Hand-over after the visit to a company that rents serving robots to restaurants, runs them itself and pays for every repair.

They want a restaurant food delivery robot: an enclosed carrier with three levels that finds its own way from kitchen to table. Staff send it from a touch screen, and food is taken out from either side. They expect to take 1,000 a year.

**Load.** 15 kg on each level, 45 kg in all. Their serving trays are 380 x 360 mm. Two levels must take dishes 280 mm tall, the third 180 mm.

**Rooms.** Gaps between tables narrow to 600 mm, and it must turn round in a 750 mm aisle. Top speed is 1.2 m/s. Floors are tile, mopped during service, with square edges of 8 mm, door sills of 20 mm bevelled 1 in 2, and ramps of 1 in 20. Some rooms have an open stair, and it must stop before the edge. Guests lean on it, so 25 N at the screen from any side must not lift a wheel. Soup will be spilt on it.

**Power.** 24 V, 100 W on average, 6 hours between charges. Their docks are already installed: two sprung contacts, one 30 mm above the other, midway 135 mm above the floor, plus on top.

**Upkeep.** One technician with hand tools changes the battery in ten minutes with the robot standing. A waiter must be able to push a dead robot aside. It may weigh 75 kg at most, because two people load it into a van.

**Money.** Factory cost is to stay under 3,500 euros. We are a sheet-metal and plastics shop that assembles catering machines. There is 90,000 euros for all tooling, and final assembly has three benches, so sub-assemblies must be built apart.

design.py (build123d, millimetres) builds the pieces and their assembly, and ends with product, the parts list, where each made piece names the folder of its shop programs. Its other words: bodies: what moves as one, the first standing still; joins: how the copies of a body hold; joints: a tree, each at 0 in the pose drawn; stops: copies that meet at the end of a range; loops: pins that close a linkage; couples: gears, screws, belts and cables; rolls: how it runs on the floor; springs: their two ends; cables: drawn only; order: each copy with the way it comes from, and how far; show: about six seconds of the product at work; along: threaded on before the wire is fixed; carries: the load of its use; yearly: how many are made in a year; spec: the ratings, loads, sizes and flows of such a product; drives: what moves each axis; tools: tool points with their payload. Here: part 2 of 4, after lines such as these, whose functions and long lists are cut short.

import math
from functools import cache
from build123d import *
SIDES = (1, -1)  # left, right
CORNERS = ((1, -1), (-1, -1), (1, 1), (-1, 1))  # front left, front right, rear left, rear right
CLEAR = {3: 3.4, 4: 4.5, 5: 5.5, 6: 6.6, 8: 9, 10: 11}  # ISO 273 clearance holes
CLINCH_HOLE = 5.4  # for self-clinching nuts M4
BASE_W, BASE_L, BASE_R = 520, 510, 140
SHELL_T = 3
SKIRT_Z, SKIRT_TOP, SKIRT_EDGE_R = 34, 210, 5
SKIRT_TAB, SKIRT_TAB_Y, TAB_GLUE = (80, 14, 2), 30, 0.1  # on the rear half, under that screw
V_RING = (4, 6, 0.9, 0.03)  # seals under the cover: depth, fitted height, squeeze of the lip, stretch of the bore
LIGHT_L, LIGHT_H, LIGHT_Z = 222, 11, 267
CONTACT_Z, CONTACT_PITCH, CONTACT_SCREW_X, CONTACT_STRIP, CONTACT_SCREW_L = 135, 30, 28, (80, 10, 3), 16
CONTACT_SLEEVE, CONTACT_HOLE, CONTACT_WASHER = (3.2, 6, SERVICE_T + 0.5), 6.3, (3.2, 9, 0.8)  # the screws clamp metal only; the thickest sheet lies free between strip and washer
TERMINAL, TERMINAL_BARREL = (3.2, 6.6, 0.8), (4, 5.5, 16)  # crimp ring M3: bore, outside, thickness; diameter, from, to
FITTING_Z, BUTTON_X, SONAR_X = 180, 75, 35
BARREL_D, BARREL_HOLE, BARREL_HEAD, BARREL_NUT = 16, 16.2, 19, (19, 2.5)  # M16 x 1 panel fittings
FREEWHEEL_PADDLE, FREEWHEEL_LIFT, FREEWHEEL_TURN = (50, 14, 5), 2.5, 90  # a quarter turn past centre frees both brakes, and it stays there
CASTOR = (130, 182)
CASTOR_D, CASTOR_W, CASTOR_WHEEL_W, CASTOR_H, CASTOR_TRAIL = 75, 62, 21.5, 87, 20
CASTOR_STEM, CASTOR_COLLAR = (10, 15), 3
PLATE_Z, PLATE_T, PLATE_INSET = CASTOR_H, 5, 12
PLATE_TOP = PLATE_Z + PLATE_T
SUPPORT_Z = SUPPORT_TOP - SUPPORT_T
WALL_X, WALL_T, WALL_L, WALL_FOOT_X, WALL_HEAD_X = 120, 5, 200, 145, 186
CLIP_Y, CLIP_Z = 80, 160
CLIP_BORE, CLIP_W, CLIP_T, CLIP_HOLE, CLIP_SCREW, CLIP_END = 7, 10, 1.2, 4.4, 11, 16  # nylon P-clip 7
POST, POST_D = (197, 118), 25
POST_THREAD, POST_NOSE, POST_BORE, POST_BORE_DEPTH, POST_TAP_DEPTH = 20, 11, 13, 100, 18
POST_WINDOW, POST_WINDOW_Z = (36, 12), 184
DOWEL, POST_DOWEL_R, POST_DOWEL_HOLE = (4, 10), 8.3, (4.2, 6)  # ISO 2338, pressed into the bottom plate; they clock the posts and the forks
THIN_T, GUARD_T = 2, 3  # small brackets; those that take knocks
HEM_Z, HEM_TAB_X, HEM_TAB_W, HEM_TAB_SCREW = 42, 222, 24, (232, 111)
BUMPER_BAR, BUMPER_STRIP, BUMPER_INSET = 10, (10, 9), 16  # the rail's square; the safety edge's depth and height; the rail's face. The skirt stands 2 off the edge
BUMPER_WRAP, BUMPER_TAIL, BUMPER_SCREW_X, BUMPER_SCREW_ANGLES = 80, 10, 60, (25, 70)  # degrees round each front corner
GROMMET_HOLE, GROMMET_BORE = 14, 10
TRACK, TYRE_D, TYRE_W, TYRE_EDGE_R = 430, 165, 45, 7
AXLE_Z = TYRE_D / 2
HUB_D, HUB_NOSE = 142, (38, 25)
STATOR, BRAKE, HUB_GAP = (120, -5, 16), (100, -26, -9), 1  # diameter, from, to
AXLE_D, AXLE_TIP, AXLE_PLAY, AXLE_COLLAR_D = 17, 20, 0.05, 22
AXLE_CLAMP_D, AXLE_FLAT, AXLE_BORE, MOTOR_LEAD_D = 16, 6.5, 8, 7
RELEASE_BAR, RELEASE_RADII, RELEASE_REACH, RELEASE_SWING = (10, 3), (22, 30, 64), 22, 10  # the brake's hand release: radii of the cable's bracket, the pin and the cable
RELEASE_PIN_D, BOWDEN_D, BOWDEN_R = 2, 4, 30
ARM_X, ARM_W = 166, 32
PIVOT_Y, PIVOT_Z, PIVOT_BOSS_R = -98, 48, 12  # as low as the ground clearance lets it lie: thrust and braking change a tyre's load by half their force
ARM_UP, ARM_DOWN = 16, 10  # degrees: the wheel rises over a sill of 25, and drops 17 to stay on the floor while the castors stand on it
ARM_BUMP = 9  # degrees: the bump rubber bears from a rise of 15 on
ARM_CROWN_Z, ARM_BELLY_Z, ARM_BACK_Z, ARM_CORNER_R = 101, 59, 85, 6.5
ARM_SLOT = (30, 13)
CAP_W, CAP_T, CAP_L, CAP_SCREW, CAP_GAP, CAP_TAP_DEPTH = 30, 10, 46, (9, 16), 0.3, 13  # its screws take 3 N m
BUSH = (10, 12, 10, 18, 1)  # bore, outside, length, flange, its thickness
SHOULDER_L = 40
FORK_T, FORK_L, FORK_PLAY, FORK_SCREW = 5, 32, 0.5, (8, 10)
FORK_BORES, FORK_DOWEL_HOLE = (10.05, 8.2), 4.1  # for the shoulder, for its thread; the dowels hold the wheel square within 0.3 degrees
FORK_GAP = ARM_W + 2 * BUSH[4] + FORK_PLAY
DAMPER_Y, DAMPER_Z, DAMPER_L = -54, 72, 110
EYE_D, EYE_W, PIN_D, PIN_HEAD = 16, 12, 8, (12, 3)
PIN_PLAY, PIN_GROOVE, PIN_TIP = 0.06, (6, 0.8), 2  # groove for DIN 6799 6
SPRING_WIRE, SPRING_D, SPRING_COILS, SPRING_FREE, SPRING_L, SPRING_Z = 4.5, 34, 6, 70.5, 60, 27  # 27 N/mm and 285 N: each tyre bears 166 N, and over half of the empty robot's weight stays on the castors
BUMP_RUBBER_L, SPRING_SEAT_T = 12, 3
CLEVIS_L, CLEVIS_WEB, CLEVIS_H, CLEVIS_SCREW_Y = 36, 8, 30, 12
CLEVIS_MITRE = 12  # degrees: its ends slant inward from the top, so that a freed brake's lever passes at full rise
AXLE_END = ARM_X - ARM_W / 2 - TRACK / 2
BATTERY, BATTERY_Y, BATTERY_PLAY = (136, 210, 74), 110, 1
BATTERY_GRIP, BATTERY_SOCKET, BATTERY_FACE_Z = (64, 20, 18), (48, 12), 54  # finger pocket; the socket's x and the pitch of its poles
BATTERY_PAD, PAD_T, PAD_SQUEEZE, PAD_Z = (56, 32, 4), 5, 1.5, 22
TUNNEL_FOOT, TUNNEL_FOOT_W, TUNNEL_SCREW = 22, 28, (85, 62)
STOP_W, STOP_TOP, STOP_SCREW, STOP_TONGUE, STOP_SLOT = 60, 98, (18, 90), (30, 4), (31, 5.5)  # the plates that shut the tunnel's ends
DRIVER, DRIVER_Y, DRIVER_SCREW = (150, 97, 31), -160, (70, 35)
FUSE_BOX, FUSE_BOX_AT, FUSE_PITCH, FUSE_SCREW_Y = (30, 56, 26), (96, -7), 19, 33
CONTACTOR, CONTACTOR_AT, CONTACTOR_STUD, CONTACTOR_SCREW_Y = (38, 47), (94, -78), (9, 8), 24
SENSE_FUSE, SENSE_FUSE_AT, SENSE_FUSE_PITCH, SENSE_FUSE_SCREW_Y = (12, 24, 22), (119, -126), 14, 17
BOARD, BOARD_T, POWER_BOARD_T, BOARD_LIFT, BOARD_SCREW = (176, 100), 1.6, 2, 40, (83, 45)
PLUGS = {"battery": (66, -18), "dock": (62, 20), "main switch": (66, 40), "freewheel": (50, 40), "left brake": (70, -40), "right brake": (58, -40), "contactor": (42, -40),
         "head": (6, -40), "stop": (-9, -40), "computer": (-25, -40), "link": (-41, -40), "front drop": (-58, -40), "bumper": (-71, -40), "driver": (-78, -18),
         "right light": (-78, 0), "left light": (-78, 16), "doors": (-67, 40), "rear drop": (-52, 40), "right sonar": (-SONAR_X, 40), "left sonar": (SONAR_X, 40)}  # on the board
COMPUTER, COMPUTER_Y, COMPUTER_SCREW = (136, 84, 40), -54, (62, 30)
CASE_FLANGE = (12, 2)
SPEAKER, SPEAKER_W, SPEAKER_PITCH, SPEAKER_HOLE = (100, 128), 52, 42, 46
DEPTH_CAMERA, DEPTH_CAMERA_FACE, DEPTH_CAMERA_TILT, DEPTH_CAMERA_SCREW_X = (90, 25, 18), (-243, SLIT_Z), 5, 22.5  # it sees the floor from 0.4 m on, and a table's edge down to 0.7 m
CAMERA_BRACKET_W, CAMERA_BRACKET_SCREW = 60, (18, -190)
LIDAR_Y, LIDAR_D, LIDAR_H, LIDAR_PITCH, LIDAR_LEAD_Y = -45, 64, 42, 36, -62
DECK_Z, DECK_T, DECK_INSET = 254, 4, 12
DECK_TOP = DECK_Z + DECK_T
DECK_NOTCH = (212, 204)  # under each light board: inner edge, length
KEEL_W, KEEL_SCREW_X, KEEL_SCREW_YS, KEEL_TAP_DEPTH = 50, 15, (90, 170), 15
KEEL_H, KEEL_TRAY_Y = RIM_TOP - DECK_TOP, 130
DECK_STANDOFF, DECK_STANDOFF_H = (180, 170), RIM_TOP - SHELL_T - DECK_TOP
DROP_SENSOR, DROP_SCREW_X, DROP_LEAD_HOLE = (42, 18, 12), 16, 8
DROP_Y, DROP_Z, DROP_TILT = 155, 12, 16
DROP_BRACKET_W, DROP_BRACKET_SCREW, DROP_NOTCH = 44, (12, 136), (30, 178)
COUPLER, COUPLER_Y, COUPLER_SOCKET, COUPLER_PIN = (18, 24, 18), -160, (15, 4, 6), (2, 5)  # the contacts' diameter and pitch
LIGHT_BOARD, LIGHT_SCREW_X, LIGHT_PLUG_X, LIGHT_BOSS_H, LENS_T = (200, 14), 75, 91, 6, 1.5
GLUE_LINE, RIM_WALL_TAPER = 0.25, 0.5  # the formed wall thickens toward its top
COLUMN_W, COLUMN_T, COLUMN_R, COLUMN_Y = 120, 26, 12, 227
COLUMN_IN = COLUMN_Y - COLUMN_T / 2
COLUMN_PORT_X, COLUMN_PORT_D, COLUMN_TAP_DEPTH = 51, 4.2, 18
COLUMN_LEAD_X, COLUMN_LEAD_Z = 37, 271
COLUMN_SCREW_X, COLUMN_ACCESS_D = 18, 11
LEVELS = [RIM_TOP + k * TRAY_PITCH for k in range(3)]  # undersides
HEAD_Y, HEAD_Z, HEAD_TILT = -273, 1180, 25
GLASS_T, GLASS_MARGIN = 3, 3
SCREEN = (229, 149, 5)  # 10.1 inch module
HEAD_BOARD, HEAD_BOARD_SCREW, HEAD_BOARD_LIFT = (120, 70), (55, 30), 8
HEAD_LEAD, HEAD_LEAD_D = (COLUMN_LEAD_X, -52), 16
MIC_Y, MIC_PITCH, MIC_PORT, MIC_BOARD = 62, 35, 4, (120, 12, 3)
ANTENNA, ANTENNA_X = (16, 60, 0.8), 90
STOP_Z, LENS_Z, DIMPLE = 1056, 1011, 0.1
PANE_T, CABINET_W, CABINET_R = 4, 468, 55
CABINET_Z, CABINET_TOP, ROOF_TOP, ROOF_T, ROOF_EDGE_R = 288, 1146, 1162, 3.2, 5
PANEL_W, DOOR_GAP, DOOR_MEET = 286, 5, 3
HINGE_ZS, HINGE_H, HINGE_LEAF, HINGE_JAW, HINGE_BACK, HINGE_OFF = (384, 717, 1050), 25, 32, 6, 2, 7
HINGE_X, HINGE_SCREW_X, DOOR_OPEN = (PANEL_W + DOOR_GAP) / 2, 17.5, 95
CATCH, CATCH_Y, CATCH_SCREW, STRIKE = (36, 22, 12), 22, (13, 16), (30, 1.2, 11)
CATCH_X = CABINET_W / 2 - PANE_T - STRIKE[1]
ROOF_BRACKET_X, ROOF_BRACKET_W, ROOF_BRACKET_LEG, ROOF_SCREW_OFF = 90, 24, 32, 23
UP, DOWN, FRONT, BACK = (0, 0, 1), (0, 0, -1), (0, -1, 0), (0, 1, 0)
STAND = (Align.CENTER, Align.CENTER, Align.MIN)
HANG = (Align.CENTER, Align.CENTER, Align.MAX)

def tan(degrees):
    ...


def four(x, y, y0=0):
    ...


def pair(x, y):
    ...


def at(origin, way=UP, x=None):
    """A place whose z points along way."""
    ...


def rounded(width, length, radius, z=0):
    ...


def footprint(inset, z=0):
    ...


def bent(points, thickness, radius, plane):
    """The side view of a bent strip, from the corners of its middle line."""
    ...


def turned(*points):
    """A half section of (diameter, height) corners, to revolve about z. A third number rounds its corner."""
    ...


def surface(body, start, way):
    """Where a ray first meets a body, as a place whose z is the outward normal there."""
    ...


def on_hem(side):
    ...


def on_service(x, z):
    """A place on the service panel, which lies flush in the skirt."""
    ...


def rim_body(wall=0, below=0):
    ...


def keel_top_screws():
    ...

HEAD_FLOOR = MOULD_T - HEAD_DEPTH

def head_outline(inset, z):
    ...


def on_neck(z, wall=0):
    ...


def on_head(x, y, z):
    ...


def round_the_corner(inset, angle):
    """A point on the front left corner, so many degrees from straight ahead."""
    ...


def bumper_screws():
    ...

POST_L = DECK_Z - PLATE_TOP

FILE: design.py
POST_RELIEF = (17.8, 3)


def make_post():
    """Its top is hollow: the harness goes in by the window at -x and crosses the lidar's slot inside."""
    top, (neck, neck_l), (dowel, deep) = POST_L + POST_NOSE, POST_RELIEF, POST_DOWEL_HOLE
    with BuildPart() as post:
        revolve(turned((0, 0), (POST_D - 1, 0), (POST_D, 0.5), (POST_D, POST_L), (neck, POST_L), (neck, POST_L + neck_l), (POST_THREAD, POST_L + neck_l),
                       (POST_THREAD, top - 1), (POST_THREAD - 2, top), (POST_BORE + 1, top), (POST_BORE, top - 0.5), (POST_BORE, top - POST_BORE_DEPTH),
                       (0, top - POST_BORE_DEPTH - POST_BORE / 2 * tan(20))), Axis.Z)
        Hole(8 / 2, POST_TAP_DEPTH)
        with Locations((POST_DOWEL_R, 0)):
            Hole(dowel / 2, deep)
            with Locations((0, 0, deep)):  # the drill's point
                Cone(dowel / 2, 0, 0.3 * dowel, align=STAND, mode=Mode.SUBTRACT)
        with BuildSketch(Plane.YZ):
            with Locations((0, POST_WINDOW_Z - PLATE_TOP)):
                SlotOverall(*POST_WINDOW, rotation=90)
        extrude(amount=-POST_D, mode=Mode.SUBTRACT)
    return post.part


HEM_DEPTH = 2 * SHELL_T + TAB_GLUE


def make_hem_bracket():
    """It bridges the wheel's bay, keeps the skirt's hem off the tyre and takes the skirt's screw."""
    t, low, length = GUARD_T, SKIRT_Z + 2, 2 * HEM_TAB_SCREW[1] + HEM_TAB_W
    middle = on_hem(1) * Pos(0, 0, -HEM_DEPTH - t / 2)
    screw_at, up = middle.position, middle.y_axis.direction
    line = [(HEM_TAB_X, PLATE_Z - t / 2), *[(screw_at.X + (z - screw_at.Z) * up.X / up.Z, z) for z in (PLATE_Z - t / 2, low)]]
    with BuildPart() as bracket:
        extrude(bent(line, t, t, Plane.XZ), amount=length / 2, both=True)
        with BuildSketch(Plane(middle)):
            with Locations((0, PLATE_Z - HEM_Z)):
                RectangleRounded(length - 2 * HEM_TAB_W, 50, 8)
            Circle(3 / 2)
        extrude(amount=BASE_R, both=True, mode=Mode.SUBTRACT)
        with Locations(*[(HEM_TAB_SCREW[0], s * HEM_TAB_SCREW[1], PLATE_Z) for s in SIDES]):
            Hole(CLEAR[4] / 2, t)
    return bracket.part


BUMPER_Z = PLATE_Z - BUMPER_BAR / 2


def bumper_line(inset, tail=0):
    """Across the front and round both its corners."""
    with BuildLine() as line:
        front = Line((0, inset - BASE_L / 2), round_the_corner(inset, 0))
        corner = JernArc(front @ 1, front % 1, BASE_R - inset, BUMPER_WRAP)
        if tail:
            PolarLine(corner @ 1, tail, BUMPER_WRAP)
        mirror(about=Plane.YZ)
    return line.wire()


def make_bumper_rail():
    path = bumper_line(BUMPER_INSET + BUMPER_BAR / 2, BUMPER_TAIL)
    with BuildPart() as rail:
        with BuildSketch(Plane(path @ 0, x_dir=UP, z_dir=path % 0)):
            Rectangle(BUMPER_BAR, BUMPER_BAR)
        sweep(path=path)
        with Locations(*bumper_screws()):
            Hole(4 / 2)
    return rail.part


def leaning(ahead, y, z, rise):
    """A place that looks forward (-1) or back (1), and up by so many degrees."""
    return at((0, y, z), (0, ahead, tan(rise)), (1, 0, 0))


def angle_bracket(seat, heel, level, reach, width):
    """A thin foot at height level, from y = heel, and a leg that lies behind the seat and runs on past it by reach."""
    middle = seat * Pos(0, 0, -THIN_T / 2)
    point, along = middle.position, middle.y_axis.direction
    knee = point + along * ((level - point.Z) / along.Z)
    tip = point + (point - knee).normalized() * reach
    with BuildPart() as bracket:
        extrude(bent([(heel, level), (knee.Y, level), (tip.Y, tip.Z)], THIN_T, THIN_T, Plane.YZ), amount=width / 2, both=True)
    return bracket.part


CAMERA_SEAT = leaning(-1, *DEPTH_CAMERA_FACE, DEPTH_CAMERA_TILT) * Pos(0, 0, -DEPTH_CAMERA[1])
DROP_SEAT = leaning(1, DROP_Y, DROP_Z, -DROP_TILT)


def make_camera_bracket():
    plain = angle_bracket(CAMERA_SEAT, CAMERA_BRACKET_SCREW[1] + 8, SUPPORT_Z - THIN_T / 2, 7, CAMERA_BRACKET_W)
    with BuildPart() as bracket:
        add(plain)
        with Locations(*[(x, y, SUPPORT_Z) for x, y in pair(*CAMERA_BRACKET_SCREW)]):
            Hole(CLEAR[4] / 2, THIN_T)
        with Locations(*[CAMERA_SEAT * Pos(x, y) for x, y in pair(DEPTH_CAMERA_SCREW_X, 0)]):
            Hole(CLEAR[3] / 2, 2 * THIN_T)
    return bracket.part


def make_drop_bracket():
    """It stands on the deck plate at z = 0."""
    plain = angle_bracket(DROP_SEAT, DROP_BRACKET_SCREW[1] - 8, THIN_T / 2, 8, DROP_BRACKET_W)
    with BuildPart() as bracket:
        add(plain)
        with Locations(*pair(*DROP_BRACKET_SCREW)):
            Hole(CLEAR[4] / 2, THIN_T)
        for d, points in ((3, pair(DROP_SCREW_X, 0)), (DROP_LEAD_HOLE, [(0, 0)])):
            with Locations(*[DROP_SEAT * Pos(x, y) for x, y in points]):
                Hole(d / 2, 2 * THIN_T)
    return bracket.part


def drop_bracket_screws():
    return [(x + s * DROP_BRACKET_SCREW[0], y) for x, y in four(CASTOR[0], DROP_BRACKET_SCREW[1]) for s in SIDES]


TUNNEL_L, TUNNEL_H = BATTERY[1] + 2 * (PAD_T - PAD_SQUEEZE), BATTERY[2] + BATTERY_PLAY


def make_battery_tunnel():
    """The pack slides through it on the bottom plate. An ear stands up at each end for the stop."""
    t = THIN_T
    x, y, top, length = BATTERY[0] / 2 + BATTERY_PLAY + t / 2, (TUNNEL_L - t) / 2, TUNNEL_H + t / 2, TUNNEL_L - 4 * t
    half = [(x + TUNNEL_FOOT, t / 2), (x, t / 2), (x, top)]
    with BuildPart() as tunnel:
        extrude(bent(half + [(-a, z) for a, z in half[::-1]], t, t, Plane.XZ), amount=length / 2, both=True)
        with BuildSketch(Plane.YZ):  # two feet stay on each side
            Rectangle(TUNNEL_L, 4 * t)
            with Locations(*pair(TUNNEL_SCREW[1], 0)):
                Rectangle(TUNNEL_FOOT_W, 4 * t, mode=Mode.SUBTRACT)
        extrude(amount=BATTERY[0], both=True, mode=Mode.SUBTRACT)
        extrude(bent([(-y, STOP_TOP), (-y, top), (y, top), (y, STOP_TOP)], t, t, Plane.YZ), amount=STOP_W / 2, both=True)
        with Locations(*four(*TUNNEL_SCREW)):
            Hole(CLEAR[4] / 2, t)
        with Locations(*[at((a, b, STOP_SCREW[1]), BACK) for a, b in four(STOP_SCREW[0], y)]):
            Hole(CLINCH_HOLE / 2, t)
    return tunnel.part


def make_battery_stop():
    """Its tongue stands in a slot of the bottom plate, at y = 0; the pack lies toward -z."""
    with BuildPart() as stop:
        with BuildSketch():
            RectangleRounded(STOP_W, STOP_TOP, 3, align=(Align.CENTER, Align.MIN))
            RectangleRounded(STOP_TONGUE[0], 2 * STOP_TONGUE[1], 1.5)
            with Locations(*pair(*STOP_SCREW)):
                Circle(CLEAR[4] / 2, mode=Mode.SUBTRACT)
        extrude(amount=GUARD_T)
    return stop.part


def make_battery_pad():
    with BuildPart() as pad:
        extrude(rounded(*BATTERY_PAD), amount=PAD_T)
    return pad.part


def keel_screws():
    return [p for y in KEEL_SCREW_YS for p in four(KEEL_SCREW_X, y)]


def make_deck_plate():
    with BuildPart() as plate:
        with BuildSketch() as outline:
            add(footprint(DECK_INSET))
            with Locations(*pair(DECK_NOTCH[0] + BASE_R / 2, 0)):
                RectangleRounded(BASE_R, DECK_NOTCH[1], 10, mode=Mode.SUBTRACT)
            with Locations(*four(CASTOR[0], DROP_NOTCH[1] + BASE_R / 2)):  # the drop sensors look through these
                RectangleRounded(DROP_NOTCH[0], BASE_R, 2, mode=Mode.SUBTRACT)
            fillet([v for v in outline.vertices() if abs(v.Y) > DROP_NOTCH[1] + 10], 2)
            for d, points in ((POST_THREAD + 1, four(*POST)), (CLEAR[5], keel_screws() + four(COLUMN_PORT_X, COLUMN_Y)), (CLEAR[4], four(*DECK_STANDOFF)), (4, drop_bracket_screws())):
                with Locations(*points):
                    Circle(d / 2, mode=Mode.SUBTRACT)
        extrude(amount=DECK_T)
    return plate.part


def make_keel():
    """A bar that ties the feet of the two columns and carries the lowest tray."""
    with BuildPart() as keel:
        Box(KEEL_W, 2 * COLUMN_IN, KEEL_H, align=STAND)
        with Locations(*keel_screws(), *[at((x, y, KEEL_H / 2), BACK) for x, y in four(KEEL_SCREW_X, COLUMN_IN)]):
            Hole(5 / 2, KEEL_TAP_DEPTH)
        with Locations(*[(x, y, KEEL_H) for x, y in keel_top_screws()]):
            Hole(4 / 2, 10)
    return keel.part


def make_power_board():
    with BuildPart() as board:
        extrude(rounded(*BOARD, 3), amount=POWER_BOARD_T)
        with Locations(*four(*BOARD_SCREW)):
            Hole(3.2 / 2)
    return board.part


def make_light_board():
    with BuildPart() as board:
        extrude(rounded(*LIGHT_BOARD, 1), amount=BOARD_T)
        with Locations(*pair(LIGHT_SCREW_X, 0)):
            Hole(2.7 / 2)
    return board.part


# ---------------------------------------------------------------- hub servo wheel, bought whole (z along the axle, outward; +x down)

def make_tyre():
    with BuildPart() as tyre:
        Cylinder(TYRE_D / 2, TYRE_W)
        fillet(tyre.edges().filter_by(GeomType.CIRCLE), TYRE_EDGE_R)
        Hole(HUB_D / 2)
    return tyre.part


def make_motor_rotor():
    """The hub."""
    face, (nose, nose_z), bore, gap = TYRE_W / 2, HUB_NOSE, AXLE_D + AXLE_PLAY, HUB_GAP
    (room, start, end), (well, _, floor) = STATOR, BRAKE
    with BuildPart() as hub:
        revolve(turned((bore, floor + gap), (well + 2 * gap, floor + gap), (well + 2 * gap, -face), (HUB_D - 1, -face), (HUB_D, 0.5 - face), (HUB_D, face - 0.5), (HUB_D - 1, face),
                       (nose + 6, face), (nose, nose_z), (0, nose_z), (0, AXLE_TIP + gap), (bore, AXLE_TIP + gap), (bore, end + gap), (room + 2 * gap, end + gap),
                       (room + 2 * gap, start - gap), (bore, start - gap)), Axis.Z)
    return hub.part


def make_motor_stator():
    """With its axle, through which the lead leaves."""
    (d, start, end), clamp, step = STATOR, AXLE_CLAMP_D, AXLE_END + ARM_W
    with BuildPart() as stator:
        revolve(turned((AXLE_BORE + 1, AXLE_END), (clamp - 1, AXLE_END), (clamp, AXLE_END + 0.5), (clamp, step), (AXLE_COLLAR_D, step), (AXLE_COLLAR_D, BRAKE[1]), (AXLE_D, BRAKE[1]),
                       (AXLE_D, start), (d, start), (d, end), (AXLE_D, end), (AXLE_D, AXLE_TIP), (0, AXLE_TIP), (0, step), (AXLE_BORE, step), (AXLE_BORE, AXLE_END + 0.5)), Axis.Z)
        with Locations((AXLE_FLAT, 0, step)):  # the flat that takes the torque
            Box(clamp, clamp, ARM_W, align=(Align.MIN, Align.CENTER, Align.MAX), mode=Mode.SUBTRACT)
    return stator.part


RELEASE_PIN = at((-RELEASE_RADII[1], 0, BRAKE[1] - RELEASE_BAR[1] / 2 - 0.5), BACK, (-1, 0, 0))


def make_wheel_brake():
    """Its inner face carries the fork of the hand release, and the bracket on which the cable's sheath bears."""
    (d, start, end), (width, t), (root, pin, cable) = BRAKE, RELEASE_BAR, RELEASE_RADII
    far = start - RELEASE_REACH
    with BuildPart() as brake:
        revolve(turned((AXLE_D, start), (d, start, 2), (d, end), (AXLE_D, end)), Axis.Z)
        extrude(bent([(-root, start), (-root, far), (-cable - width / 2, far)], t, 1, Plane.XZ), amount=width / 2, both=True)
        with Locations(*[(-pin, s * (width / 2 + t / 2 + 0.2), start) for s in SIDES]):
            Box(2 * t, t, t + 1.5, align=HANG)
        with Locations(RELEASE_PIN):
            Cylinder(RELEASE_PIN_D / 2, width + t)
        with Locations((-cable, 0, far)):
            Hole(BOWDEN_D / 2 + 0.1, t)
    return brake.part


def make_brake_lever():
    """It turns about z; its cable pulls at the end that lies toward +x."""
    (width, t), (_, pin, cable) = RELEASE_BAR, RELEASE_RADII
    length = cable - pin + width / 2
    with BuildPart() as lever:
        with BuildSketch():
            with Locations((length / 2, 0)):
                SlotCenterToCenter(length, t)
            Circle(RELEASE_PIN_D / 2 + 0.05, mode=Mode.SUBTRACT)
        extrude(amount=width / 2, both=True)
    return lever.part


# ---------------------------------------------------------------- suspension (x across; y and z as on the robot)

ARM_SEAT_Z = AXLE_Z - AXLE_FLAT + CAP_GAP


def arm_side():
    end, r = CAP_L / 2 + 3, PIVOT_BOSS_R
    with BuildSketch(Plane.YZ) as outline:
        with BuildLine():
            FilletPolyline((PIVOT_Y, PIVOT_Z + r), (PIVOT_Y + r, PIVOT_Z + r), (DAMPER_Y - 4, ARM_BACK_Z), (-end, ARM_BACK_Z), (-end / 2, ARM_CROWN_Z),
                           (end / 2, ARM_CROWN_Z), (end, ARM_BACK_Z + 5), (end, ARM_SEAT_Z), radius=ARM_CORNER_R)
            FilletPolyline((end, ARM_SEAT_Z), (-end - 4, ARM_SEAT_Z), (-end - 9, ARM_BELLY_Z), (DAMPER_Y + 4, ARM_BELLY_Z), (PIVOT_Y + r, PIVOT_Z - r), (PIVOT_Y, PIVOT_Z - r), radius=ARM_CORNER_R)
            ThreePointArc((PIVOT_Y, PIVOT_Z - r), (PIVOT_Y - r, PIVOT_Z), (PIVOT_Y, PIVOT_Z + r))
        make_face()
        with Locations((0, AXLE_Z - AXLE_CLAMP_D / 2)):  # the axle's seat
            SlotCenterToCenter(AXLE_CLAMP_D, AXLE_CLAMP_D + 0.04, rotation=90, mode=Mode.SUBTRACT)
    return outline.sketch


def make_swing_arm():
    with BuildPart() as arm:
        extrude(arm_side(), amount=ARM_W / 2, both=True)
        with BuildSketch(Plane.YZ):
            with Locations((PIVOT_Y, PIVOT_Z)):
                Circle(BUSH[1] / 2)
            with Locations((DAMPER_Y, DAMPER_Z)):
                Circle(PIN_D / 2)
        extrude(amount=ARM_W, both=True, mode=Mode.SUBTRACT)
        chamfer([e for e in arm.edges().filter_by(GeomType.CIRCLE) if e.is_closed], 0.3)
        with BuildSketch():
            with Locations((0, DAMPER_Y)):
                SlotOverall(*ARM_SLOT, rotation=90)
        extrude(amount=ARM_CROWN_Z, mode=Mode.SUBTRACT)
        with Locations(*[(x, y, ARM_SEAT_Z) for x, y in four(*CAP_SCREW)]):
            Hole(5 / 2, CAP_TAP_DEPTH)
    return arm.part


def make_axle_cap():
    with BuildPart() as cap:
        Box(CAP_W, CAP_L, CAP_T, align=HANG)
        with Locations(*four(*CAP_SCREW)):
            Hole(CLEAR[5] / 2)
    return cap.part


def make_pivot_fork():
    """It hangs under the bottom plate, with the pivot at its origin. The shoulder screw comes from -x."""
    t, x, top, r = FORK_T, (FORK_GAP + FORK_T) / 2, PLATE_Z - PIVOT_Z - FORK_T / 2, PIVOT_BOSS_R + 1
    with BuildPart() as fork:
        extrude(bent([(-x, -r), (-x, top), (x, top), (x, -r)], t, t, Plane.XZ), amount=FORK_L / 2, both=True)
        fillet(fork.edges().filter_by(Axis.X).group_by(Axis.Z)[0], r)
        for s, d in zip((-1, 1), FORK_BORES):
            with Locations(at((s * x, 0, 0), (1, 0, 0))):
                Hole(d / 2, t)
        with Locations(*[(x, y, top) for x, y in four(*FORK_SCREW)]):
            Hole(5 / 2, t)
        with Locations(*[(0, s * FORK_SCREW[1], top) for s in SIDES]):
            Hole(FORK_DOWEL_HOLE / 2, t)
    return fork.part


CLEVIS_TOP = SUPPORT_Z - WALL_T - DAMPER_Z - DAMPER_L


def clevis_section():
    with BuildSketch(Plane.XZ) as section:
        with Locations((0, CLEVIS_TOP)):
            Rectangle(ARM_W, CLEVIS_H, align=(Align.CENTER, Align.MAX))
        with Locations((0, CLEVIS_TOP - CLEVIS_WEB)):
            Rectangle(ARM_SLOT[1], CLEVIS_H, align=(Align.CENTER, Align.MAX), mode=Mode.SUBTRACT)
        fillet(section.vertices(), 1)
    return section.sketch


def make_damper_clevis():
    with BuildPart() as clevis:
        extrude(clevis_section(), amount=CLEVIS_L / 2, both=True)
        with BuildSketch(Plane.YZ):
            with Locations((0, CLEVIS_TOP - CLEVIS_H / 2)):
                Trapezoid(CLEVIS_L, CLEVIS_H, 90 - CLEVIS_MITRE, rotation=180)
        extrude(amount=ARM_W, both=True, mode=Mode.INTERSECT)
        with Locations(at((0, 0, 0), (1, 0, 0))):
            Hole(PIN_D / 2)
        with Locations((0, CLEVIS_SCREW_Y), (0, -CLEVIS_SCREW_Y)):
            Hole(4 / 2)
    return clevis.part


PIN_GRIP = ARM_W + 0.4
PIN_L = PIN_GRIP + PIN_GROOVE[1] + PIN_TIP


def make_damper_pin():
    d, (head, high), (groove, wide) = PIN_D - PIN_PLAY, PIN_HEAD, PIN_GROOVE
    with BuildPart() as pin:
        revolve(turned((0, -high), (head, -high), (head, 0), (d, 0), (d, PIN_GRIP), (groove, PIN_GRIP), (groove, PIN_GRIP + wide), (d, PIN_GRIP + wide),
                       (d, PIN_L - 0.5), (d - 1, PIN_L), (0, PIN_L)), Axis.Z)
    return pin.part


def damper_stroke(degrees):
    """How far the damper closes when the arm rises by so much."""
    eye = Vector(DAMPER_Y - PIVOT_Y, DAMPER_Z - PIVOT_Z)
    return DAMPER_L - (eye + Vector(0, DAMPER_L) - eye.rotate(Axis.Z, degrees)).length


DAMPER_TUBE_Z = SPRING_Z + BUMP_RUBBER_L + damper_stroke(ARM_BUMP)
SPRING_BORE = SPRING_D - 2 * SPRING_WIRE


def damper_half(section, eye_z):
    with BuildPart() as half:
        revolve(section, Axis.Z)
        with Locations(at((0, 0, eye_z), (1, 0, 0))):
            Cylinder(EYE_D / 2, EYE_W)
            Hole(PIN_D / 2)
    return half.part


def make_damper_body():
    seat, z, pilot = SPRING_Z + SPRING_L, DAMPER_TUBE_Z, SPRING_BORE - 1
    return damper_half(turned((6.1, z), (18, z), (18, seat - 4), (pilot, seat - 4), (pilot, seat), (SPRING_D + 2, seat), (SPRING_D + 2, seat + 3), (10, seat + 6),
                              (10, DAMPER_L), (0, DAMPER_L), (0, seat - 4), (12.1, seat - 4), (12.1, z + 4), (6.1, z + 4)), DAMPER_L)


def make_damper_rod():
    seat, piston = SPRING_Z - SPRING_SEAT_T, DAMPER_TUBE_Z + 4 - damper_stroke(-ARM_DOWN)
    return damper_half(turned((0, 0), (10, 0), (10, seat - 6), (20, seat - 3), (20, seat), (6, seat), (6, piston), (12, piston), (12, piston + 5), (0, piston + 5)), 0)


def make_spring_seat():
    """Slotted: it slides onto the rod under the squeezed spring."""
    with BuildPart() as seat:
        with BuildSketch(Plane.XY.offset(SPRING_Z)):
            Circle(SPRING_D / 2 + 1)
            with Locations((0, SPRING_D / 2)):
                SlotCenterToCenter(SPRING_D, 6.1, rotation=90, mode=Mode.SUBTRACT)
        extrude(amount=-SPRING_SEAT_T)
    return seat.part


def make_bump_rubber():
    with BuildPart() as rubber:
        revolve(turned((6, SPRING_Z), (22, SPRING_Z), (15, SPRING_Z + BUMP_RUBBER_L), (6, SPRING_Z + BUMP_RUBBER_L)), Axis.Z)
    return rubber.part


def make_suspension_spring():
    return ring(SPRING_BORE, SPRING_D, SPRING_L)


# ---------------------------------------------------------------- standard parts

HEADS = {"ISO4762": {3: (5.5, 3, 2.5), 4: (7, 4, 3), 5: (8.5, 5, 4), 6: (10, 6, 5), 8: (13, 8, 6)},
         "ISO7380": {3: (5.7, 1.65, 2), 4: (7.6, 2.2, 2.5), 5: (9.5, 2.75, 3)},
         "FLANGED": {4: (9.4, 2.2, 2.5), 5: (11.8, 2.75, 3)},
         "ISO10642": {3: (6.72, 1.86, 2), 4: (8.96, 2.48, 2.5)},
         "TAPPING": {2.2: (4.2, 1.8, 1.5), 2.9: (5.5, 2.4, 2)}}  # diameter, height, key


@cache
def ring(bore, outside, height):
    with BuildPart() as part:
        Cylinder(outside / 2, height, align=STAND)
        Hole(bore / 2)
    return part.part


@cache
def screw(standard, d, length):
    head, high, key = HEADS[standard][d]
    crown = {"ISO4762": [(d, 0), (head, 0), (head, 0.9 * high), (0.9 * head, high)], "ISO10642": [(d, -high), (head, 0)],
             "FLANGED": [(d, 0), (head, 0), (head, 0.35 * high), (0.8 * head, 0.35 * high), (0.65 * head, 0.8 * high), (0.4 * head, high)]}.get(
        standard, [(d, 0), (head, 0), (head, 0.2 * high), (0.8 * head, 0.7 * high), (0.5 * head, high)])
    top, point = crown[-1][1], 0.8 * d if standard == "TAPPING" else 0.12 * d
    with BuildPart() as part:
        revolve(turned((0, -length), (d - point, -length), (d, point - length), *crown, (0, top)), Axis.Z)
        with BuildSketch(Plane.XY.offset(top)):
            RegularPolygon(key / 2, 6, major_radius=False)
        extrude(amount=-0.55 * high, mode=Mode.SUBTRACT)
    return part.part


@cache
def nut(d, flats, height):
    with BuildPart() as part:
        with BuildSketch():
            RegularPolygon(flats / 2, 6, major_radius=False)
            Circle(d / 2, mode=Mode.SUBTRACT)
        extrude(amount=height)
    return part.part


def make_clinch_nut():
    with BuildPart() as part:
        revolve(turned((4, -0.9), (CLINCH_HOLE, -0.9), (CLINCH_HOLE, 0), (7.9, 0), (7.9, 2), (4, 2)), Axis.Z)
    return part.part


CLIP_GRIP = 2 * CLIP_T + 0.2


def make_lead_clip():
    """Its lower leg lies on z = 0; the cable runs along y."""
    loop, knee, axis, leg = (CLIP_BORE + CLIP_T) / 2, 1 + CLIP_T / 2, CLIP_BORE / 2 + CLIP_T, CLIP_GRIP - CLIP_T / 2
    fall = math.degrees(math.asin((axis - leg - knee) / (loop + knee)))
    x = (loop + knee) * math.cos(math.radians(fall))
    with BuildPart() as clip:
        with BuildLine(Plane.XZ):
            Line((CLIP_END, CLIP_T / 2), (0, CLIP_T / 2))
            CenterArc((0, axis), loop, -90, -270 - fall)
            CenterArc((x, leg + knee), knee, 180 - fall, 90 + fall)
            Line((x, leg), (CLIP_END, leg))
        with BuildSketch(Plane.YZ.offset(CLIP_END)):
            Rectangle(CLIP_W, CLIP_T, align=(Align.CENTER, Align.MIN))
        sweep()
        with Locations((CLIP_SCREW, 0)):
            Hole(CLIP_HOLE / 2)
        fillet(clip.edges().filter_by(Axis.Z).group_by(Axis.X)[-1], 4)
    return clip.part


@cache
def standoff(d, flats, height, stud=0):
    with BuildPart() as part:
        with BuildSketch():
            RegularPolygon(flats / 2, 6, major_radius=False)
        extrude(amount=height)
        with Locations((0, 0, height)):
            Hole(d / 2, 2 * d + 1 if stud else height)
        if stud:
            Cylinder(d / 2, stud, align=HANG)
    return part.part


@cache
def v_ring(shaft):
    """It grips its shaft; its lip presses on a face at z = 0."""
    depth, height, squeeze, stretch = V_RING
    heel, bore, outside = 0.6 * height, (1 - stretch) * shaft, shaft + 2 * depth
    with BuildPart() as seal:
        revolve(turned((bore, -height), (outside, -height), (outside, heel - height), (shaft + 3, heel - height), (outside, squeeze - 1), (outside, squeeze), (bore, heel - height + 0.8)), Axis.Z)
    return seal.part


def make_dowel_pin():
    d, length = DOWEL
    with BuildPart() as pin:
        Cylinder(d / 2, length, align=STAND)
        chamfer(pin.edges().filter_by(GeomType.CIRCLE), 0.4)
    return pin.part


def make_ring_terminal():
    """Its wire leaves along +x."""
    (bore, outside, t), (d, start, end) = TERMINAL, TERMINAL_BARREL
    with BuildPart() as terminal:
        with BuildSketch():
            Circle(outside / 2)
            Rectangle(start + 1, d - 0.6, align=(Align.MIN, Align.CENTER))
            Circle(bore / 2, mode=Mode.SUBTRACT)
        extrude(amount=t)
        with BuildSketch(Plane.YZ.offset(start)):
            with Locations((0, d / 2)):
                Circle(d / 2)
        extrude(amount=end - start)
    return terminal.part


def make_pivot_bush():
    bore, outside, length, flange, t = BUSH
    with BuildPart() as bush:
        revolve(turned((bore, t - length), (outside - 1, t - length), (outside, t - length + 0.8), (outside, 0), (flange, 0), (flange, t), (bore, t)), Axis.Z)
    return bush.part


def make_pivot_screw():
    """ISO 7379 shoulder screw; the shoulder's end lies on z = 0."""
    d, top = BUSH[0] - 0.03, SHOULDER_L + 7
    with BuildPart() as part:
        revolve(turned((0, -13), (8, -13), (8, -2.8), (6.25, -2.8), (6.25, 0), (d, 0), (d, SHOULDER_L), (16, SHOULDER_L), (16, top), (0, top)), Axis.Z)
        with BuildSketch(Plane.XY.offset(top)):
            RegularPolygon(5 / 2, 6, major_radius=False)
        extrude(amount=-4, mode=Mode.SUBTRACT)
    return part.part


def make_pin_clip():
    with BuildPart() as clip:
        with BuildSketch():
            Circle(6)
            Circle(PIN_GROOVE[0] / 2, mode=Mode.SUBTRACT)
            Rectangle(8, 5.3, align=(Align.MIN, Align.CENTER), mode=Mode.SUBTRACT)
        extrude(amount=0.7)
    return clip.part


@cache
def grommet(panel, hole=GROMMET_HOLE, bore=GROMMET_BORE):
    with BuildPart() as part:
        revolve(turned((bore, -1.5), (hole + 1, -1.5), (hole + 2, 0), (hole, 0), (hole, panel), (hole + 4, panel), (hole + 4, panel + 1.5), (bore, panel + 1.5)), Axis.Z)
    return part.part

# ---------------------------------------------------------------- bought units

CASTOR_AXLE = at((CASTOR_TRAIL, 0, CASTOR_D / 2 - CASTOR_H), BACK, (1, 0, 0))
CASTOR_WEB, CASTOR_PIN_L = CASTOR_W - 2 * CASTOR_WHEEL_W, 36


def make_castor_stem():
    d, length = CASTOR_STEM
    with BuildPart() as stem:
        revolve(turned((0, -CASTOR_PIN_L), (d, -CASTOR_PIN_L), (d, length - 1), (d - 2, length), (0, length)), Axis.Z)
        with BuildSketch():
            RegularPolygon(0.8 * d, 6, major_radius=False)
        extrude(amount=-CASTOR_COLLAR)
    return stem.part


def make_castor_hood():
    with BuildPart() as hood:
        with BuildSketch(Plane.XZ):
            with Locations((CASTOR_TRAIL, CASTOR_D / 2 - CASTOR_H)):
                Circle(CASTOR_D / 2 + 3)
                for edge in (15, 35):  # the hood's leading and trailing edge
                    Rectangle(3 * CASTOR_D, 3 * CASTOR_D, rotation=edge, align=(Align.CENTER, Align.MAX), mode=Mode.SUBTRACT)
        extrude(amount=CASTOR_W / 2 - 0.5, both=True)
        with Locations((0, 0, -CASTOR_COLLAR - 0.05)):
            Cylinder(CASTOR_WEB / 2 + 1.5, CASTOR_D / 2, align=HANG)
        with Locations(CASTOR_AXLE):
            Cylinder(0.42 * CASTOR_D, CASTOR_WEB)
            with Locations(*[(0, 0, s * (CASTOR_W + CASTOR_WEB) / 4) for s in SIDES]):
                Cylinder(CASTOR_D / 2 + 1, CASTOR_WHEEL_W, mode=Mode.SUBTRACT)
            Cylinder(3, CASTOR_W - 8)
        Hole(CASTOR_STEM[0] / 2 + 0.05, CASTOR_PIN_L + 0.2)
    return hood.part


def make_castor_wheel():
    inner, outer = CASTOR_WEB / 2 + 0.3, CASTOR_W / 2
    with BuildPart() as wheel:
        revolve(turned((6.2, inner), (CASTOR_D, inner), (CASTOR_D, outer), (54, outer), (54, outer - 1.5), (18, outer - 1.5), (18, outer), (0, outer), (0, outer - 3.9), (6.2, outer - 3.9)), Axis.Z)
        fillet(wheel.edges().filter_by(GeomType.CIRCLE).group_by(SortBy.RADIUS)[-1], 4)
    return wheel.part


def make_battery():
    """Its back has a finger pocket with a lip to pull by, and the socket."""
    (width, height, depth), (x, pitch), back = BATTERY_GRIP, BATTERY_SOCKET, Plane.XZ.offset(-BATTERY[1] / 2)
    with BuildPart() as pack:
        Box(*BATTERY, align=STAND)
        fillet(pack.edges().filter_by(Axis.Z), 9)
        for lip, rise in ((0, 0), (4, height / 4)):
            with BuildSketch(back.offset(lip)):
                with Locations((0, BATTERY_FACE_Z + rise)):
                    RectangleRounded(width, height, 6)
            extrude(amount=depth - lip, mode=Mode.SUBTRACT)
        with BuildSketch(back):
            with Locations((x, BATTERY_FACE_Z)):
                RectangleRounded(pitch, 2 * pitch, 3)
        extrude(amount=depth / 2, mode=Mode.SUBTRACT)
    return pack.part


def flange(width, reach):
    """A foot with a screw hole at each end."""
    with BuildPart() as foot:
        extrude(rounded(width, 2 * reach + 10, 4), amount=CASE_FLANGE[1])
        with Locations((0, reach), (0, -reach)):
            Hole(CLEAR[4] / 2)
    return foot.part


def fuse_holder(size, reach):
    foot = flange(size[0], reach)
    with BuildPart() as box:
        add(foot)
        extrude(rounded(*size[:2], 3), amount=size[2])
    return box.part


def make_fuse_box():
    return fuse_holder(FUSE_BOX, FUSE_SCREW_Y)


def make_sense_fuse():
    return fuse_holder(SENSE_FUSE, SENSE_FUSE_SCREW_Y)


def make_contactor():
    (d, height), (y, high), foot = CONTACTOR, CONTACTOR_STUD, flange(CONTACTOR[0] / 2, CONTACTOR_SCREW_Y)
    with BuildPart() as contactor:
        add(foot)
        Cylinder(d / 2, height, align=STAND)
        with Locations((0, y, height), (0, -y, height)):  # the two terminals, under their boots
            Cylinder(6, high, align=STAND)
    return contactor.part


COUPLER_PINS = [at((s * COUPLER_PIN[1] / 2, 0, COLUMN_LEAD_Z - DECK_TOP), BACK) for s in SIDES]


def make_deck_coupler():
    width, depth, height = COUPLER_SOCKET
    with BuildPart() as coupler:
        extrude(rounded(*COUPLER[:2], 1), amount=COUPLER[2])
        with Locations(*[(0, s * COUPLER[1] / 2, COLUMN_LEAD_Z - DECK_TOP) for s in SIDES]):
            Box(width, 2 * depth, height, mode=Mode.SUBTRACT)
        with Locations(*COUPLER_PINS):
            Hole(COUPLER_PIN[0] / 2)
    return coupler.part


def make_coupler_contact():
    with BuildPart() as contact:
        Cylinder(COUPLER_PIN[0] / 2, COUPLER[1] - 2 * COUPLER_SOCKET[1])
    return contact.part


def make_antenna():
    with BuildPart() as film:
        extrude(rounded(*ANTENNA[:2], 2), amount=ANTENNA[2])
    return film.part


def case(size, screws, fins):
    """A finned metal case with a flange at each end."""
    (length, width, height), (flange, t) = size, CASE_FLANGE
    with BuildPart() as box:
        extrude(rounded(length, width, 4), amount=t)
        extrude(rounded(length - 2 * flange, width, 3), amount=height)
        with Locations((0, 0, height)):
            with GridLocations(8, 0, fins, 1):
                Box(4, width / 2, 5, align=HANG, mode=Mode.SUBTRACT)
        with Locations(*four(*screws)):
            Hole(CLEAR[4] / 2)
    return box.part


def make_motor_driver():
    return case(DRIVER, DRIVER_SCREW, 13)


def make_navigation_computer():
    return case(COMPUTER, COMPUTER_SCREW, 12)


def make_speaker():
    """Its cone looks down through z = 0."""
    with BuildPart() as speaker:
        extrude(rounded(SPEAKER_W, SPEAKER_W, 5), amount=2)
        revolve(turned((0, 2), (46, 2), (32, 20), (40, 20), (40, 34), (0, 34)), Axis.Z)
        revolve(turned((0, 0), (44, 0), (14, 12), (0, 9)), Axis.Z, mode=Mode.SUBTRACT)
        with Locations(*four(SPEAKER_PITCH / 2, SPEAKER_PITCH / 2)):
            Hole(CLEAR[3] / 2)
    return speaker.part


def make_lidar():
    with BuildPart() as lidar:
        revolve(turned((0, 0), (LIDAR_D, 0), (LIDAR_D, 20), (LIDAR_D - 6, 22), (LIDAR_D - 8, LIDAR_H), (0, LIDAR_H)), Axis.Z)
        fillet(lidar.edges().group_by(Axis.Z)[-1], 3)
        with Locations(*four(LIDAR_PITCH / 2, LIDAR_PITCH / 2)):
            Hole(3 / 2, 7)
    return lidar.part


def make_depth_camera():
    """Its back lies on z = 0, its lenses look along +z."""
    width, depth, height = DEPTH_CAMERA
    with BuildPart() as camera:
        extrude(rounded(width, height, 6), amount=depth)
        with Locations(*[(x, 0, depth) for x in (-28, -8, 10, 28)]):
            Hole(4, 1)
        with Locations(*pair(DEPTH_CAMERA_SCREW_X, 0)):
            Hole(3 / 2, 7)
    return camera.part


def make_drop_sensor():
    length, width, height = DROP_SENSOR
    with BuildPart() as sensor:
        extrude(rounded(length, width, 3), amount=2)
        extrude(rounded(length - 18, width, 3), amount=height)
        with Locations(*[(x, 0, height) for x in (-5, 5)]):
            Hole(3.5, 1)
        with Locations(*pair(DROP_SCREW_X, 0)):
            Hole(CLEAR[3] / 2)
    return sensor.part


def make_bumper_strip():
    depth, height = BUMPER_STRIP
    path = bumper_line(BUMPER_INSET - depth / 2)
    with BuildPart() as strip:
        with BuildSketch(Plane(path @ 0, x_dir=UP, z_dir=path % 0)):
            RectangleRounded(height, depth, 2)
        sweep(path=path)
    return strip.part


BUTTON_DEPTH, BUTTON_TRAVEL, CAMERA_DEPTH, SONAR_DEPTH = 28, 3, 16, 20


@cache
def barrel(depth, pocket=0):
    """A fitting with an M16 x 1 barrel; its flange seats on z = 0."""
    with BuildPart() as fitting:
        revolve(turned((0, -depth), (BARREL_D - 1, -depth), (BARREL_D - 1, -12), (BARREL_D, -12), (BARREL_D, 0), (BARREL_HEAD, 0), (BARREL_HEAD, 1), (BARREL_HEAD - 2, 2), (0, 2)), Axis.Z)
        with Locations((0, 0, 2)):
            Hole(6.05, pocket or 0.6)
    return fitting.part


def button_body():
    return barrel(BUTTON_DEPTH, 6 + BUTTON_TRAVEL)


@cache
def button_cap(d, height):
    with BuildPart() as cap:
        with Locations((0, 0, -4)):
            Cylinder(6, 6 + BUTTON_TRAVEL, align=STAND)
        with Locations((0, 0, 2 + BUTTON_TRAVEL)):
            Cylinder(d / 2, height, align=STAND)
        fillet(cap.edges().group_by(Axis.Z)[-1], min(height / 2, 2))
    return cap.part


def make_freewheel_lever():
    """Its paddle hangs down while the robot drives. Its spindle runs through the barrel to the cables."""
    length, width, t = FREEWHEEL_PADDLE
    with BuildPart() as lever:
        with Locations((0, 0, FREEWHEEL_LIFT)):
            Cylinder(6, FREEWHEEL_LIFT + BUTTON_DEPTH, align=HANG)
        with BuildSketch(Plane.XY.offset(FREEWHEEL_LIFT)):
            with Locations((0, (width - length) / 2)):
                SlotOverall(length, width, rotation=90)
        extrude(amount=t)
        fillet(lever.edges().group_by(Axis.Z)[-1], 1)
    return lever.part


def make_face_glass():
    with BuildPart() as glass:
        extrude(head_outline(GLASS_MARGIN, -GLASS_T), amount=GLASS_T)
    return glass.part


def make_touch_screen():
    with BuildPart() as screen:
        extrude(rounded(*SCREEN[:2], 2, -GLASS_T), amount=-SCREEN[2])
    return screen.part


def make_interface_board():
    with BuildPart() as board:
        extrude(rounded(*HEAD_BOARD, 3), amount=BOARD_T)
        Box(44, 44, 11, align=STAND)  # the processor's heat sink
        with Locations(*pair(HEAD_LEAD[0], 7 - HEAD_BOARD[1] / 2), (0, HEAD_BOARD[1] / 2 - 4)):
            Box(20, 8, 9, align=STAND)
        with Locations(*four(*HEAD_BOARD_SCREW)):
            Hole(3.2 / 2)
    return board.part


def make_microphone_array():
    with BuildPart() as array:
        Box(*MIC_BOARD, align=STAND)
        with GridLocations(MIC_PITCH, 0, 4, 1):
            Hole(MIC_PORT / 2, 1)
    return array.part


KNUCKLE_R, KNUCKLE_H, HINGE_PIN = 4.5, 11, 4


def hinge_leaf(side):
    """A clamp that grips a pane's edge; the pin stands on the origin, the cabinet lies at +y."""
    inside, web = HINGE_OFF + PANE_T + HINGE_BACK, DOOR_GAP / 2
    with BuildPart() as leaf:
        with BuildSketch():
            Polygon(*[(side * x, y) for x, y in ((0.5, HINGE_OFF - HINGE_JAW), (HINGE_LEAF, HINGE_OFF - HINGE_JAW), (HINGE_LEAF, HINGE_OFF), (web, HINGE_OFF),
                                                 (web, HINGE_OFF + PANE_T), (HINGE_LEAF - 4, HINGE_OFF + PANE_T), (HINGE_LEAF - 4, inside), (0.5, inside))[::side]], align=None)
        extrude(amount=HINGE_H / 2, both=True)
        with Locations(at((side * HINGE_SCREW_X, HINGE_OFF, 0), BACK)):
            Hole(4 / 2, HINGE_JAW - 1)
            Cylinder(CLEAR[4] / 2, inside, align=STAND, mode=Mode.SUBTRACT)
    return leaf.part


def make_hinge_fixed_leaf():
    clamp = hinge_leaf(-1)
    heel = [Vector(x, HINGE_OFF - HINGE_JAW).rotate(Axis.Z, -DOOR_OPEN) for x in (0, 2 * KNUCKLE_R)]  # it stops the open door
    with BuildPart() as leaf:
        add(clamp)
        with BuildSketch():
            Circle(KNUCKLE_R)
            Polygon((0, 1), (-14, 1), heel[1], heel[0], align=None)
        extrude(amount=HINGE_H / 2, both=True)
        Cylinder(KNUCKLE_R + 0.3, KNUCKLE_H + 0.2, mode=Mode.SUBTRACT)
        Cylinder(HINGE_PIN / 2, HINGE_H)
    return leaf.part


def make_hinge_moving_leaf():
    clamp = hinge_leaf(1)
    with BuildPart() as leaf:
        add(clamp)
        Cylinder(KNUCKLE_R + 0.3, HINGE_H, mode=Mode.SUBTRACT)
        Cylinder(KNUCKLE_R, KNUCKLE_H)
        with Locations((0.5, HINGE_OFF - HINGE_JAW)):
            Box(2 * KNUCKLE_R, KNUCKLE_R, KNUCKLE_H, align=(Align.MIN, Align.MIN, Align.CENTER))
        Hole(HINGE_PIN / 2 + 0.05)
    return leaf.part


def make_door_catch():
    """It seats on z = 0, with its poles at y = 0 and its body at +y."""
    length, depth, height = CATCH
    with BuildPart() as catch:
        with Locations((0, depth / 2 + 0.5)):
            Box(length, depth - 1, 3, align=STAND)
            Box(length / 2, depth - 1, height, align=STAND)
        with Locations((0, 0, height / 2)):
            Box(length / 3, 2, height - 3, align=(Align.CENTER, Align.MIN, Align.CENTER))
        with BuildSketch():  # it is slid up to the strike, then screwed tight
            with Locations(*pair(*CATCH_SCREW)):
                SlotOverall(7, CLEAR[3], rotation=90)
        extrude(amount=height, mode=Mode.SUBTRACT)
    return catch.part


def make_door_strike():
    with BuildPart() as strike:
        with Locations((0, -STRIKE[1] / 2, CATCH[2] / 2)):
            Box(*STRIKE)
        fillet(strike.edges().filter_by(Axis.Y), 2)
    return strike.part


# ---------------------------------------------------------------- places

HALF_TURNS = (Rot(0, 0, 0), Rot(0, 0, 180))
HANDS = list(zip((1, 2), ("left", "right"), SIDES))
WHEELS = [at((s * TRACK / 2, 0, AXLE_Z), (s, 0, 0), DOWN) for s in SIDES]
BRAKE_LEVERS = [place * RELEASE_PIN for place in WHEELS]
DAMPERS = [Pos(s * ARM_X, DAMPER_Y, DAMPER_Z) for s in SIDES]
DAMPER_PINS = [at((s * (ARM_X - ARM_W / 2), DAMPER_Y, DAMPER_Z + z), (s, 0, 0), BACK) for z in (0, DAMPER_L) for s in SIDES]
PIVOTS = [Pos(s * ARM_X, PIVOT_Y, PIVOT_Z) for s in SIDES]
CASTORS = [at((x, y, PLATE_Z), UP, BACK) for x, y in four(*CASTOR)]
HINGE_Y = COLUMN_IN + HINGE_OFF
HINGES = [at((sx * HINGE_X, sy * HINGE_Y, z), (0, 0, -sx * sy), (sx, 0, 0)) for sx, sy in CORNERS for z in HINGE_ZS]
CATCHES = [at((sx * CATCH_X, sy * CATCH_Y, z), DOWN, (0, -sx, 0)) for z in LEVELS[1:] for sx, sy in CORNERS]
LIGHTS = [surface(rim_body(), (s * BASE_W, 0, LIGHT_Z), (-s, 0, 0)) * Pos(0, 0, -SHELL_T - GLUE_LINE) * Rot(-RIM_WALL_TAPER, 0, 0) for s in SIDES]
LIGHT_BOARDS = [place * Pos(0, 0, -LIGHT_BOSS_H - BOARD_T) * turn for place, turn in zip(LIGHTS, HALF_TURNS)]  # plugs to the rear
CONTACTS = on_service(0, CONTACT_Z)
CONTACT_SCREWS = [CONTACTS * Pos(x, y) for x, y in four(CONTACT_SCREW_X, CONTACT_PITCH / 2)]
MAIN_SWITCH, FREEWHEEL = (on_service(s * BUTTON_X, FITTING_Z) for s in SIDES)
SONARS = [on_service(s * SONAR_X, FITTING_Z) for s in SIDES]
CLIPS = [at((s * (WALL_X + WALL_T), -CLIP_Y, CLIP_Z), (s, 0, 0), DOWN) for s in SIDES]
ROOF_BRACKETS = [at((x, y, ROOF_TOP - ROOF_T), UP, (-y, 0, 0)) for x, y in four(ROOF_BRACKET_X, COLUMN_IN - PANE_T)]
STOP, LENS = (on_neck(z) * Pos(0, 0, -DIMPLE) for z in (STOP_Z, LENS_Z))
BOARD_Z = PLATE_TOP + BOARD_LIFT
HEAD_BOARD_Z = HEAD_FLOOR + HEAD_BOARD_LIFT
FLIP = Rot(180, 0, 0)
CONTACT_WASHERS = [place * Pos(0, 0, -CONTACT_SLEEVE[2]) * FLIP for place in CONTACT_SCREWS]
TERMINALS = [place * Pos(0, 0, CONTACT_WASHER[2]) for place in CONTACT_WASHERS[::2]]  # minus below, plus above
BATTERY_STOPS = [Pos(0, BATTERY_Y, PLATE_TOP) * turn * at((0, -TUNNEL_L / 2, 0), FRONT, (1, 0, 0)) for turn in HALF_TURNS]
DROP_BRACKETS = [Pos(sx * CASTOR[0], 0, DECK_TOP) * HALF_TURNS[sy < 0] for sx, sy in CORNERS]
SKIRT_TABS = [on_hem(1) * Pos(0, 0, -HEM_DEPTH), on_hem(-1) * Pos(0, 0, -HEM_DEPTH) * Rot(0, 0, 180)]


def on(z, points, way=UP):
    return [at((x, y, z), way) for x, y in points]


def inward(x, y, z):
    """A place on the front or the back whose z looks into the cabinet."""
    return at((x, y, z), FRONT if y > 0 else BACK)


def column_screws(depth, heights):
    return [inward(x, y, z) for z in heights for x, y in four(COLUMN_SCREW_X, COLUMN_IN - depth)]


def where(place, x=0, y=0, z=0):
    return [round(v, 2) for v in (place * Pos(x, y, z)).position]


def way_of(place, sign=1):
    return [round(sign * v, 4) for v in place.z_axis.direction]


# ---------------------------------------------------------------- harness

def lead(d, *corners, body="frame", finish="black rubber", radius=None):
    """A cable along straight runs, with a bend at each corner: of a little over three diameters, if no radius is given."""
    corners = [Vector(*p) for p in corners]
    ways = [(b - a).normalized() for a, b in zip(corners, corners[1:])]
    through = [(corners[0], ways[0])]
    for corner, before, after in zip(corners[1:], ways, ways[1:]):
        setback = (radius or 3.2 * d) * tan(before.get_angle(after) / 2)
        through += [(corner - before * setback, before), (corner + after * setback, after)]
    through.append((corners[-1], ways[-1]))
    return {"d": d, "finish": finish, "through": [[body, [round(v, 2) for v in point], [round(v, 3) for v in way]] for point, way in through]}


def plug(name, z=BOARD_Z + POWER_BOARD_T, pole=0):
    x, y = PLUGS[name]
    return x + pole, DRIVER_Y + y, z


def from_plug(name, z, pole=0):
    return plug(name, pole=pole), plug(name, z, pole)


def up_the_post(sx, sy, z, x=0, y=0):
    """In by the window, up the bore, and out under the rim."""
    x, y = sx * (POST[0] + x), sy * (POST[1] + y)
    return (sx * (WALL_X - 20), y, z), (x, y, z), (x, y, COLUMN_LEAD_Z + 3)


def to_the_coupler(x):
    return (x, -POST[1], COLUMN_LEAD_Z), (x, COUPLER_Y + COUPLER[1] / 2 - COUPLER_SOCKET[1], COLUMN_LEAD_Z)


def up_the_column(x):
    return (x, COUPLER_Y - COUPLER[1] / 2 + COUPLER_SOCKET[1], COLUMN_LEAD_Z), (x, -COLUMN_Y, COLUMN_LEAD_Z)


def into_the_head(x):
    v, level = HEAD_LEAD[1], HEAD_BOARD_Z + 6
    behind = (on_head(x, v, 0).Y + COLUMN_Y) / math.cos(math.radians(HEAD_TILT))
    return on_head(x, v, behind), on_head(x, v, level), on_head(x, 3 - HEAD_BOARD[1] / 2, level)


def motor_leads(k, hand, s):
    """The cable leaves the axle, rises in a free bend to its clip on the wall and comes down to the driver. There the brake's cores branch off to the power board."""
    x, high, low, end = s * (WALL_X + WALL_T + CLIP_T + CLIP_BORE / 2), CLIP_Z, PLATE_TOP + 18, DRIVER_Y + 10
    cable = lead(MOTOR_LEAD_D, where(WHEELS[k - 1], z=AXLE_END + ARM_W), (x, 0, AXLE_Z), (x, 0, high), (x, end, high), (x, end, low), (s * DRIVER_SIDE, end, low))
    del cable["through"][3]  # free to follow the arm
    for point in cable["through"][:3]:
        point[0] = f"{hand} arm"
    return [cable, lead(3, *from_plug(f"{hand} brake", high), *[(a, end - 6, z) for a, z in ((x, high), (x, low), (s * DRIVER_SIDE, low))])]


def release_cable(k, hand, s):
    """A Bowden cable from the brake's lever, with a free bend for the arm's travel, along the wall to the freewheel lever. The left one crosses above the battery; the right one has a bow of slack."""
    start, lane = where(WHEELS[k - 1], -RELEASE_RADII[2], 0, BRAKE[1] - RELEASE_BAR[1] - 0.5), s * (WALL_X + WALL_T + 2 * BOWDEN_D - 2)
    behind, end = (where(FREEWHEEL, -s * (BOWDEN_D / 2 + 0.5), -2, -BUTTON_DEPTH - back) for back in (BOWDEN_R + 10, 0))
    across = [(lane, WALL_L / 2 + 20, start[2]), (WALL_X - 40, behind[1] - 10, FITTING_Z + 10)]
    bow = [(lane, 2 * BOWDEN_R, start[2]), (s * ARM_X, behind[1], start[2])]
    cable = lead(BOWDEN_D, start, (lane, 0, start[2]), *(across if s > 0 else bow), behind, end, radius=BOWDEN_R)
    cable["through"][0][0], cable["through"][1][0], cable["through"][-1][0] = f"{hand} brake lever", f"{hand} arm", "freewheel lever"
    return cable


DRIVER_SIDE, COMPUTER_TOP, COMPUTER_PORT_Y = DRIVER[0] / 2 - CASE_FLANGE[0], PLATE_TOP + COMPUTER[2], COMPUTER_Y - COMPUTER[1] / 2 + 9
RED, LOW, HIGH = "red rubber", CLIP_Z + 8, POST_WINDOW_Z + 10  # leads cross the base between these two heights
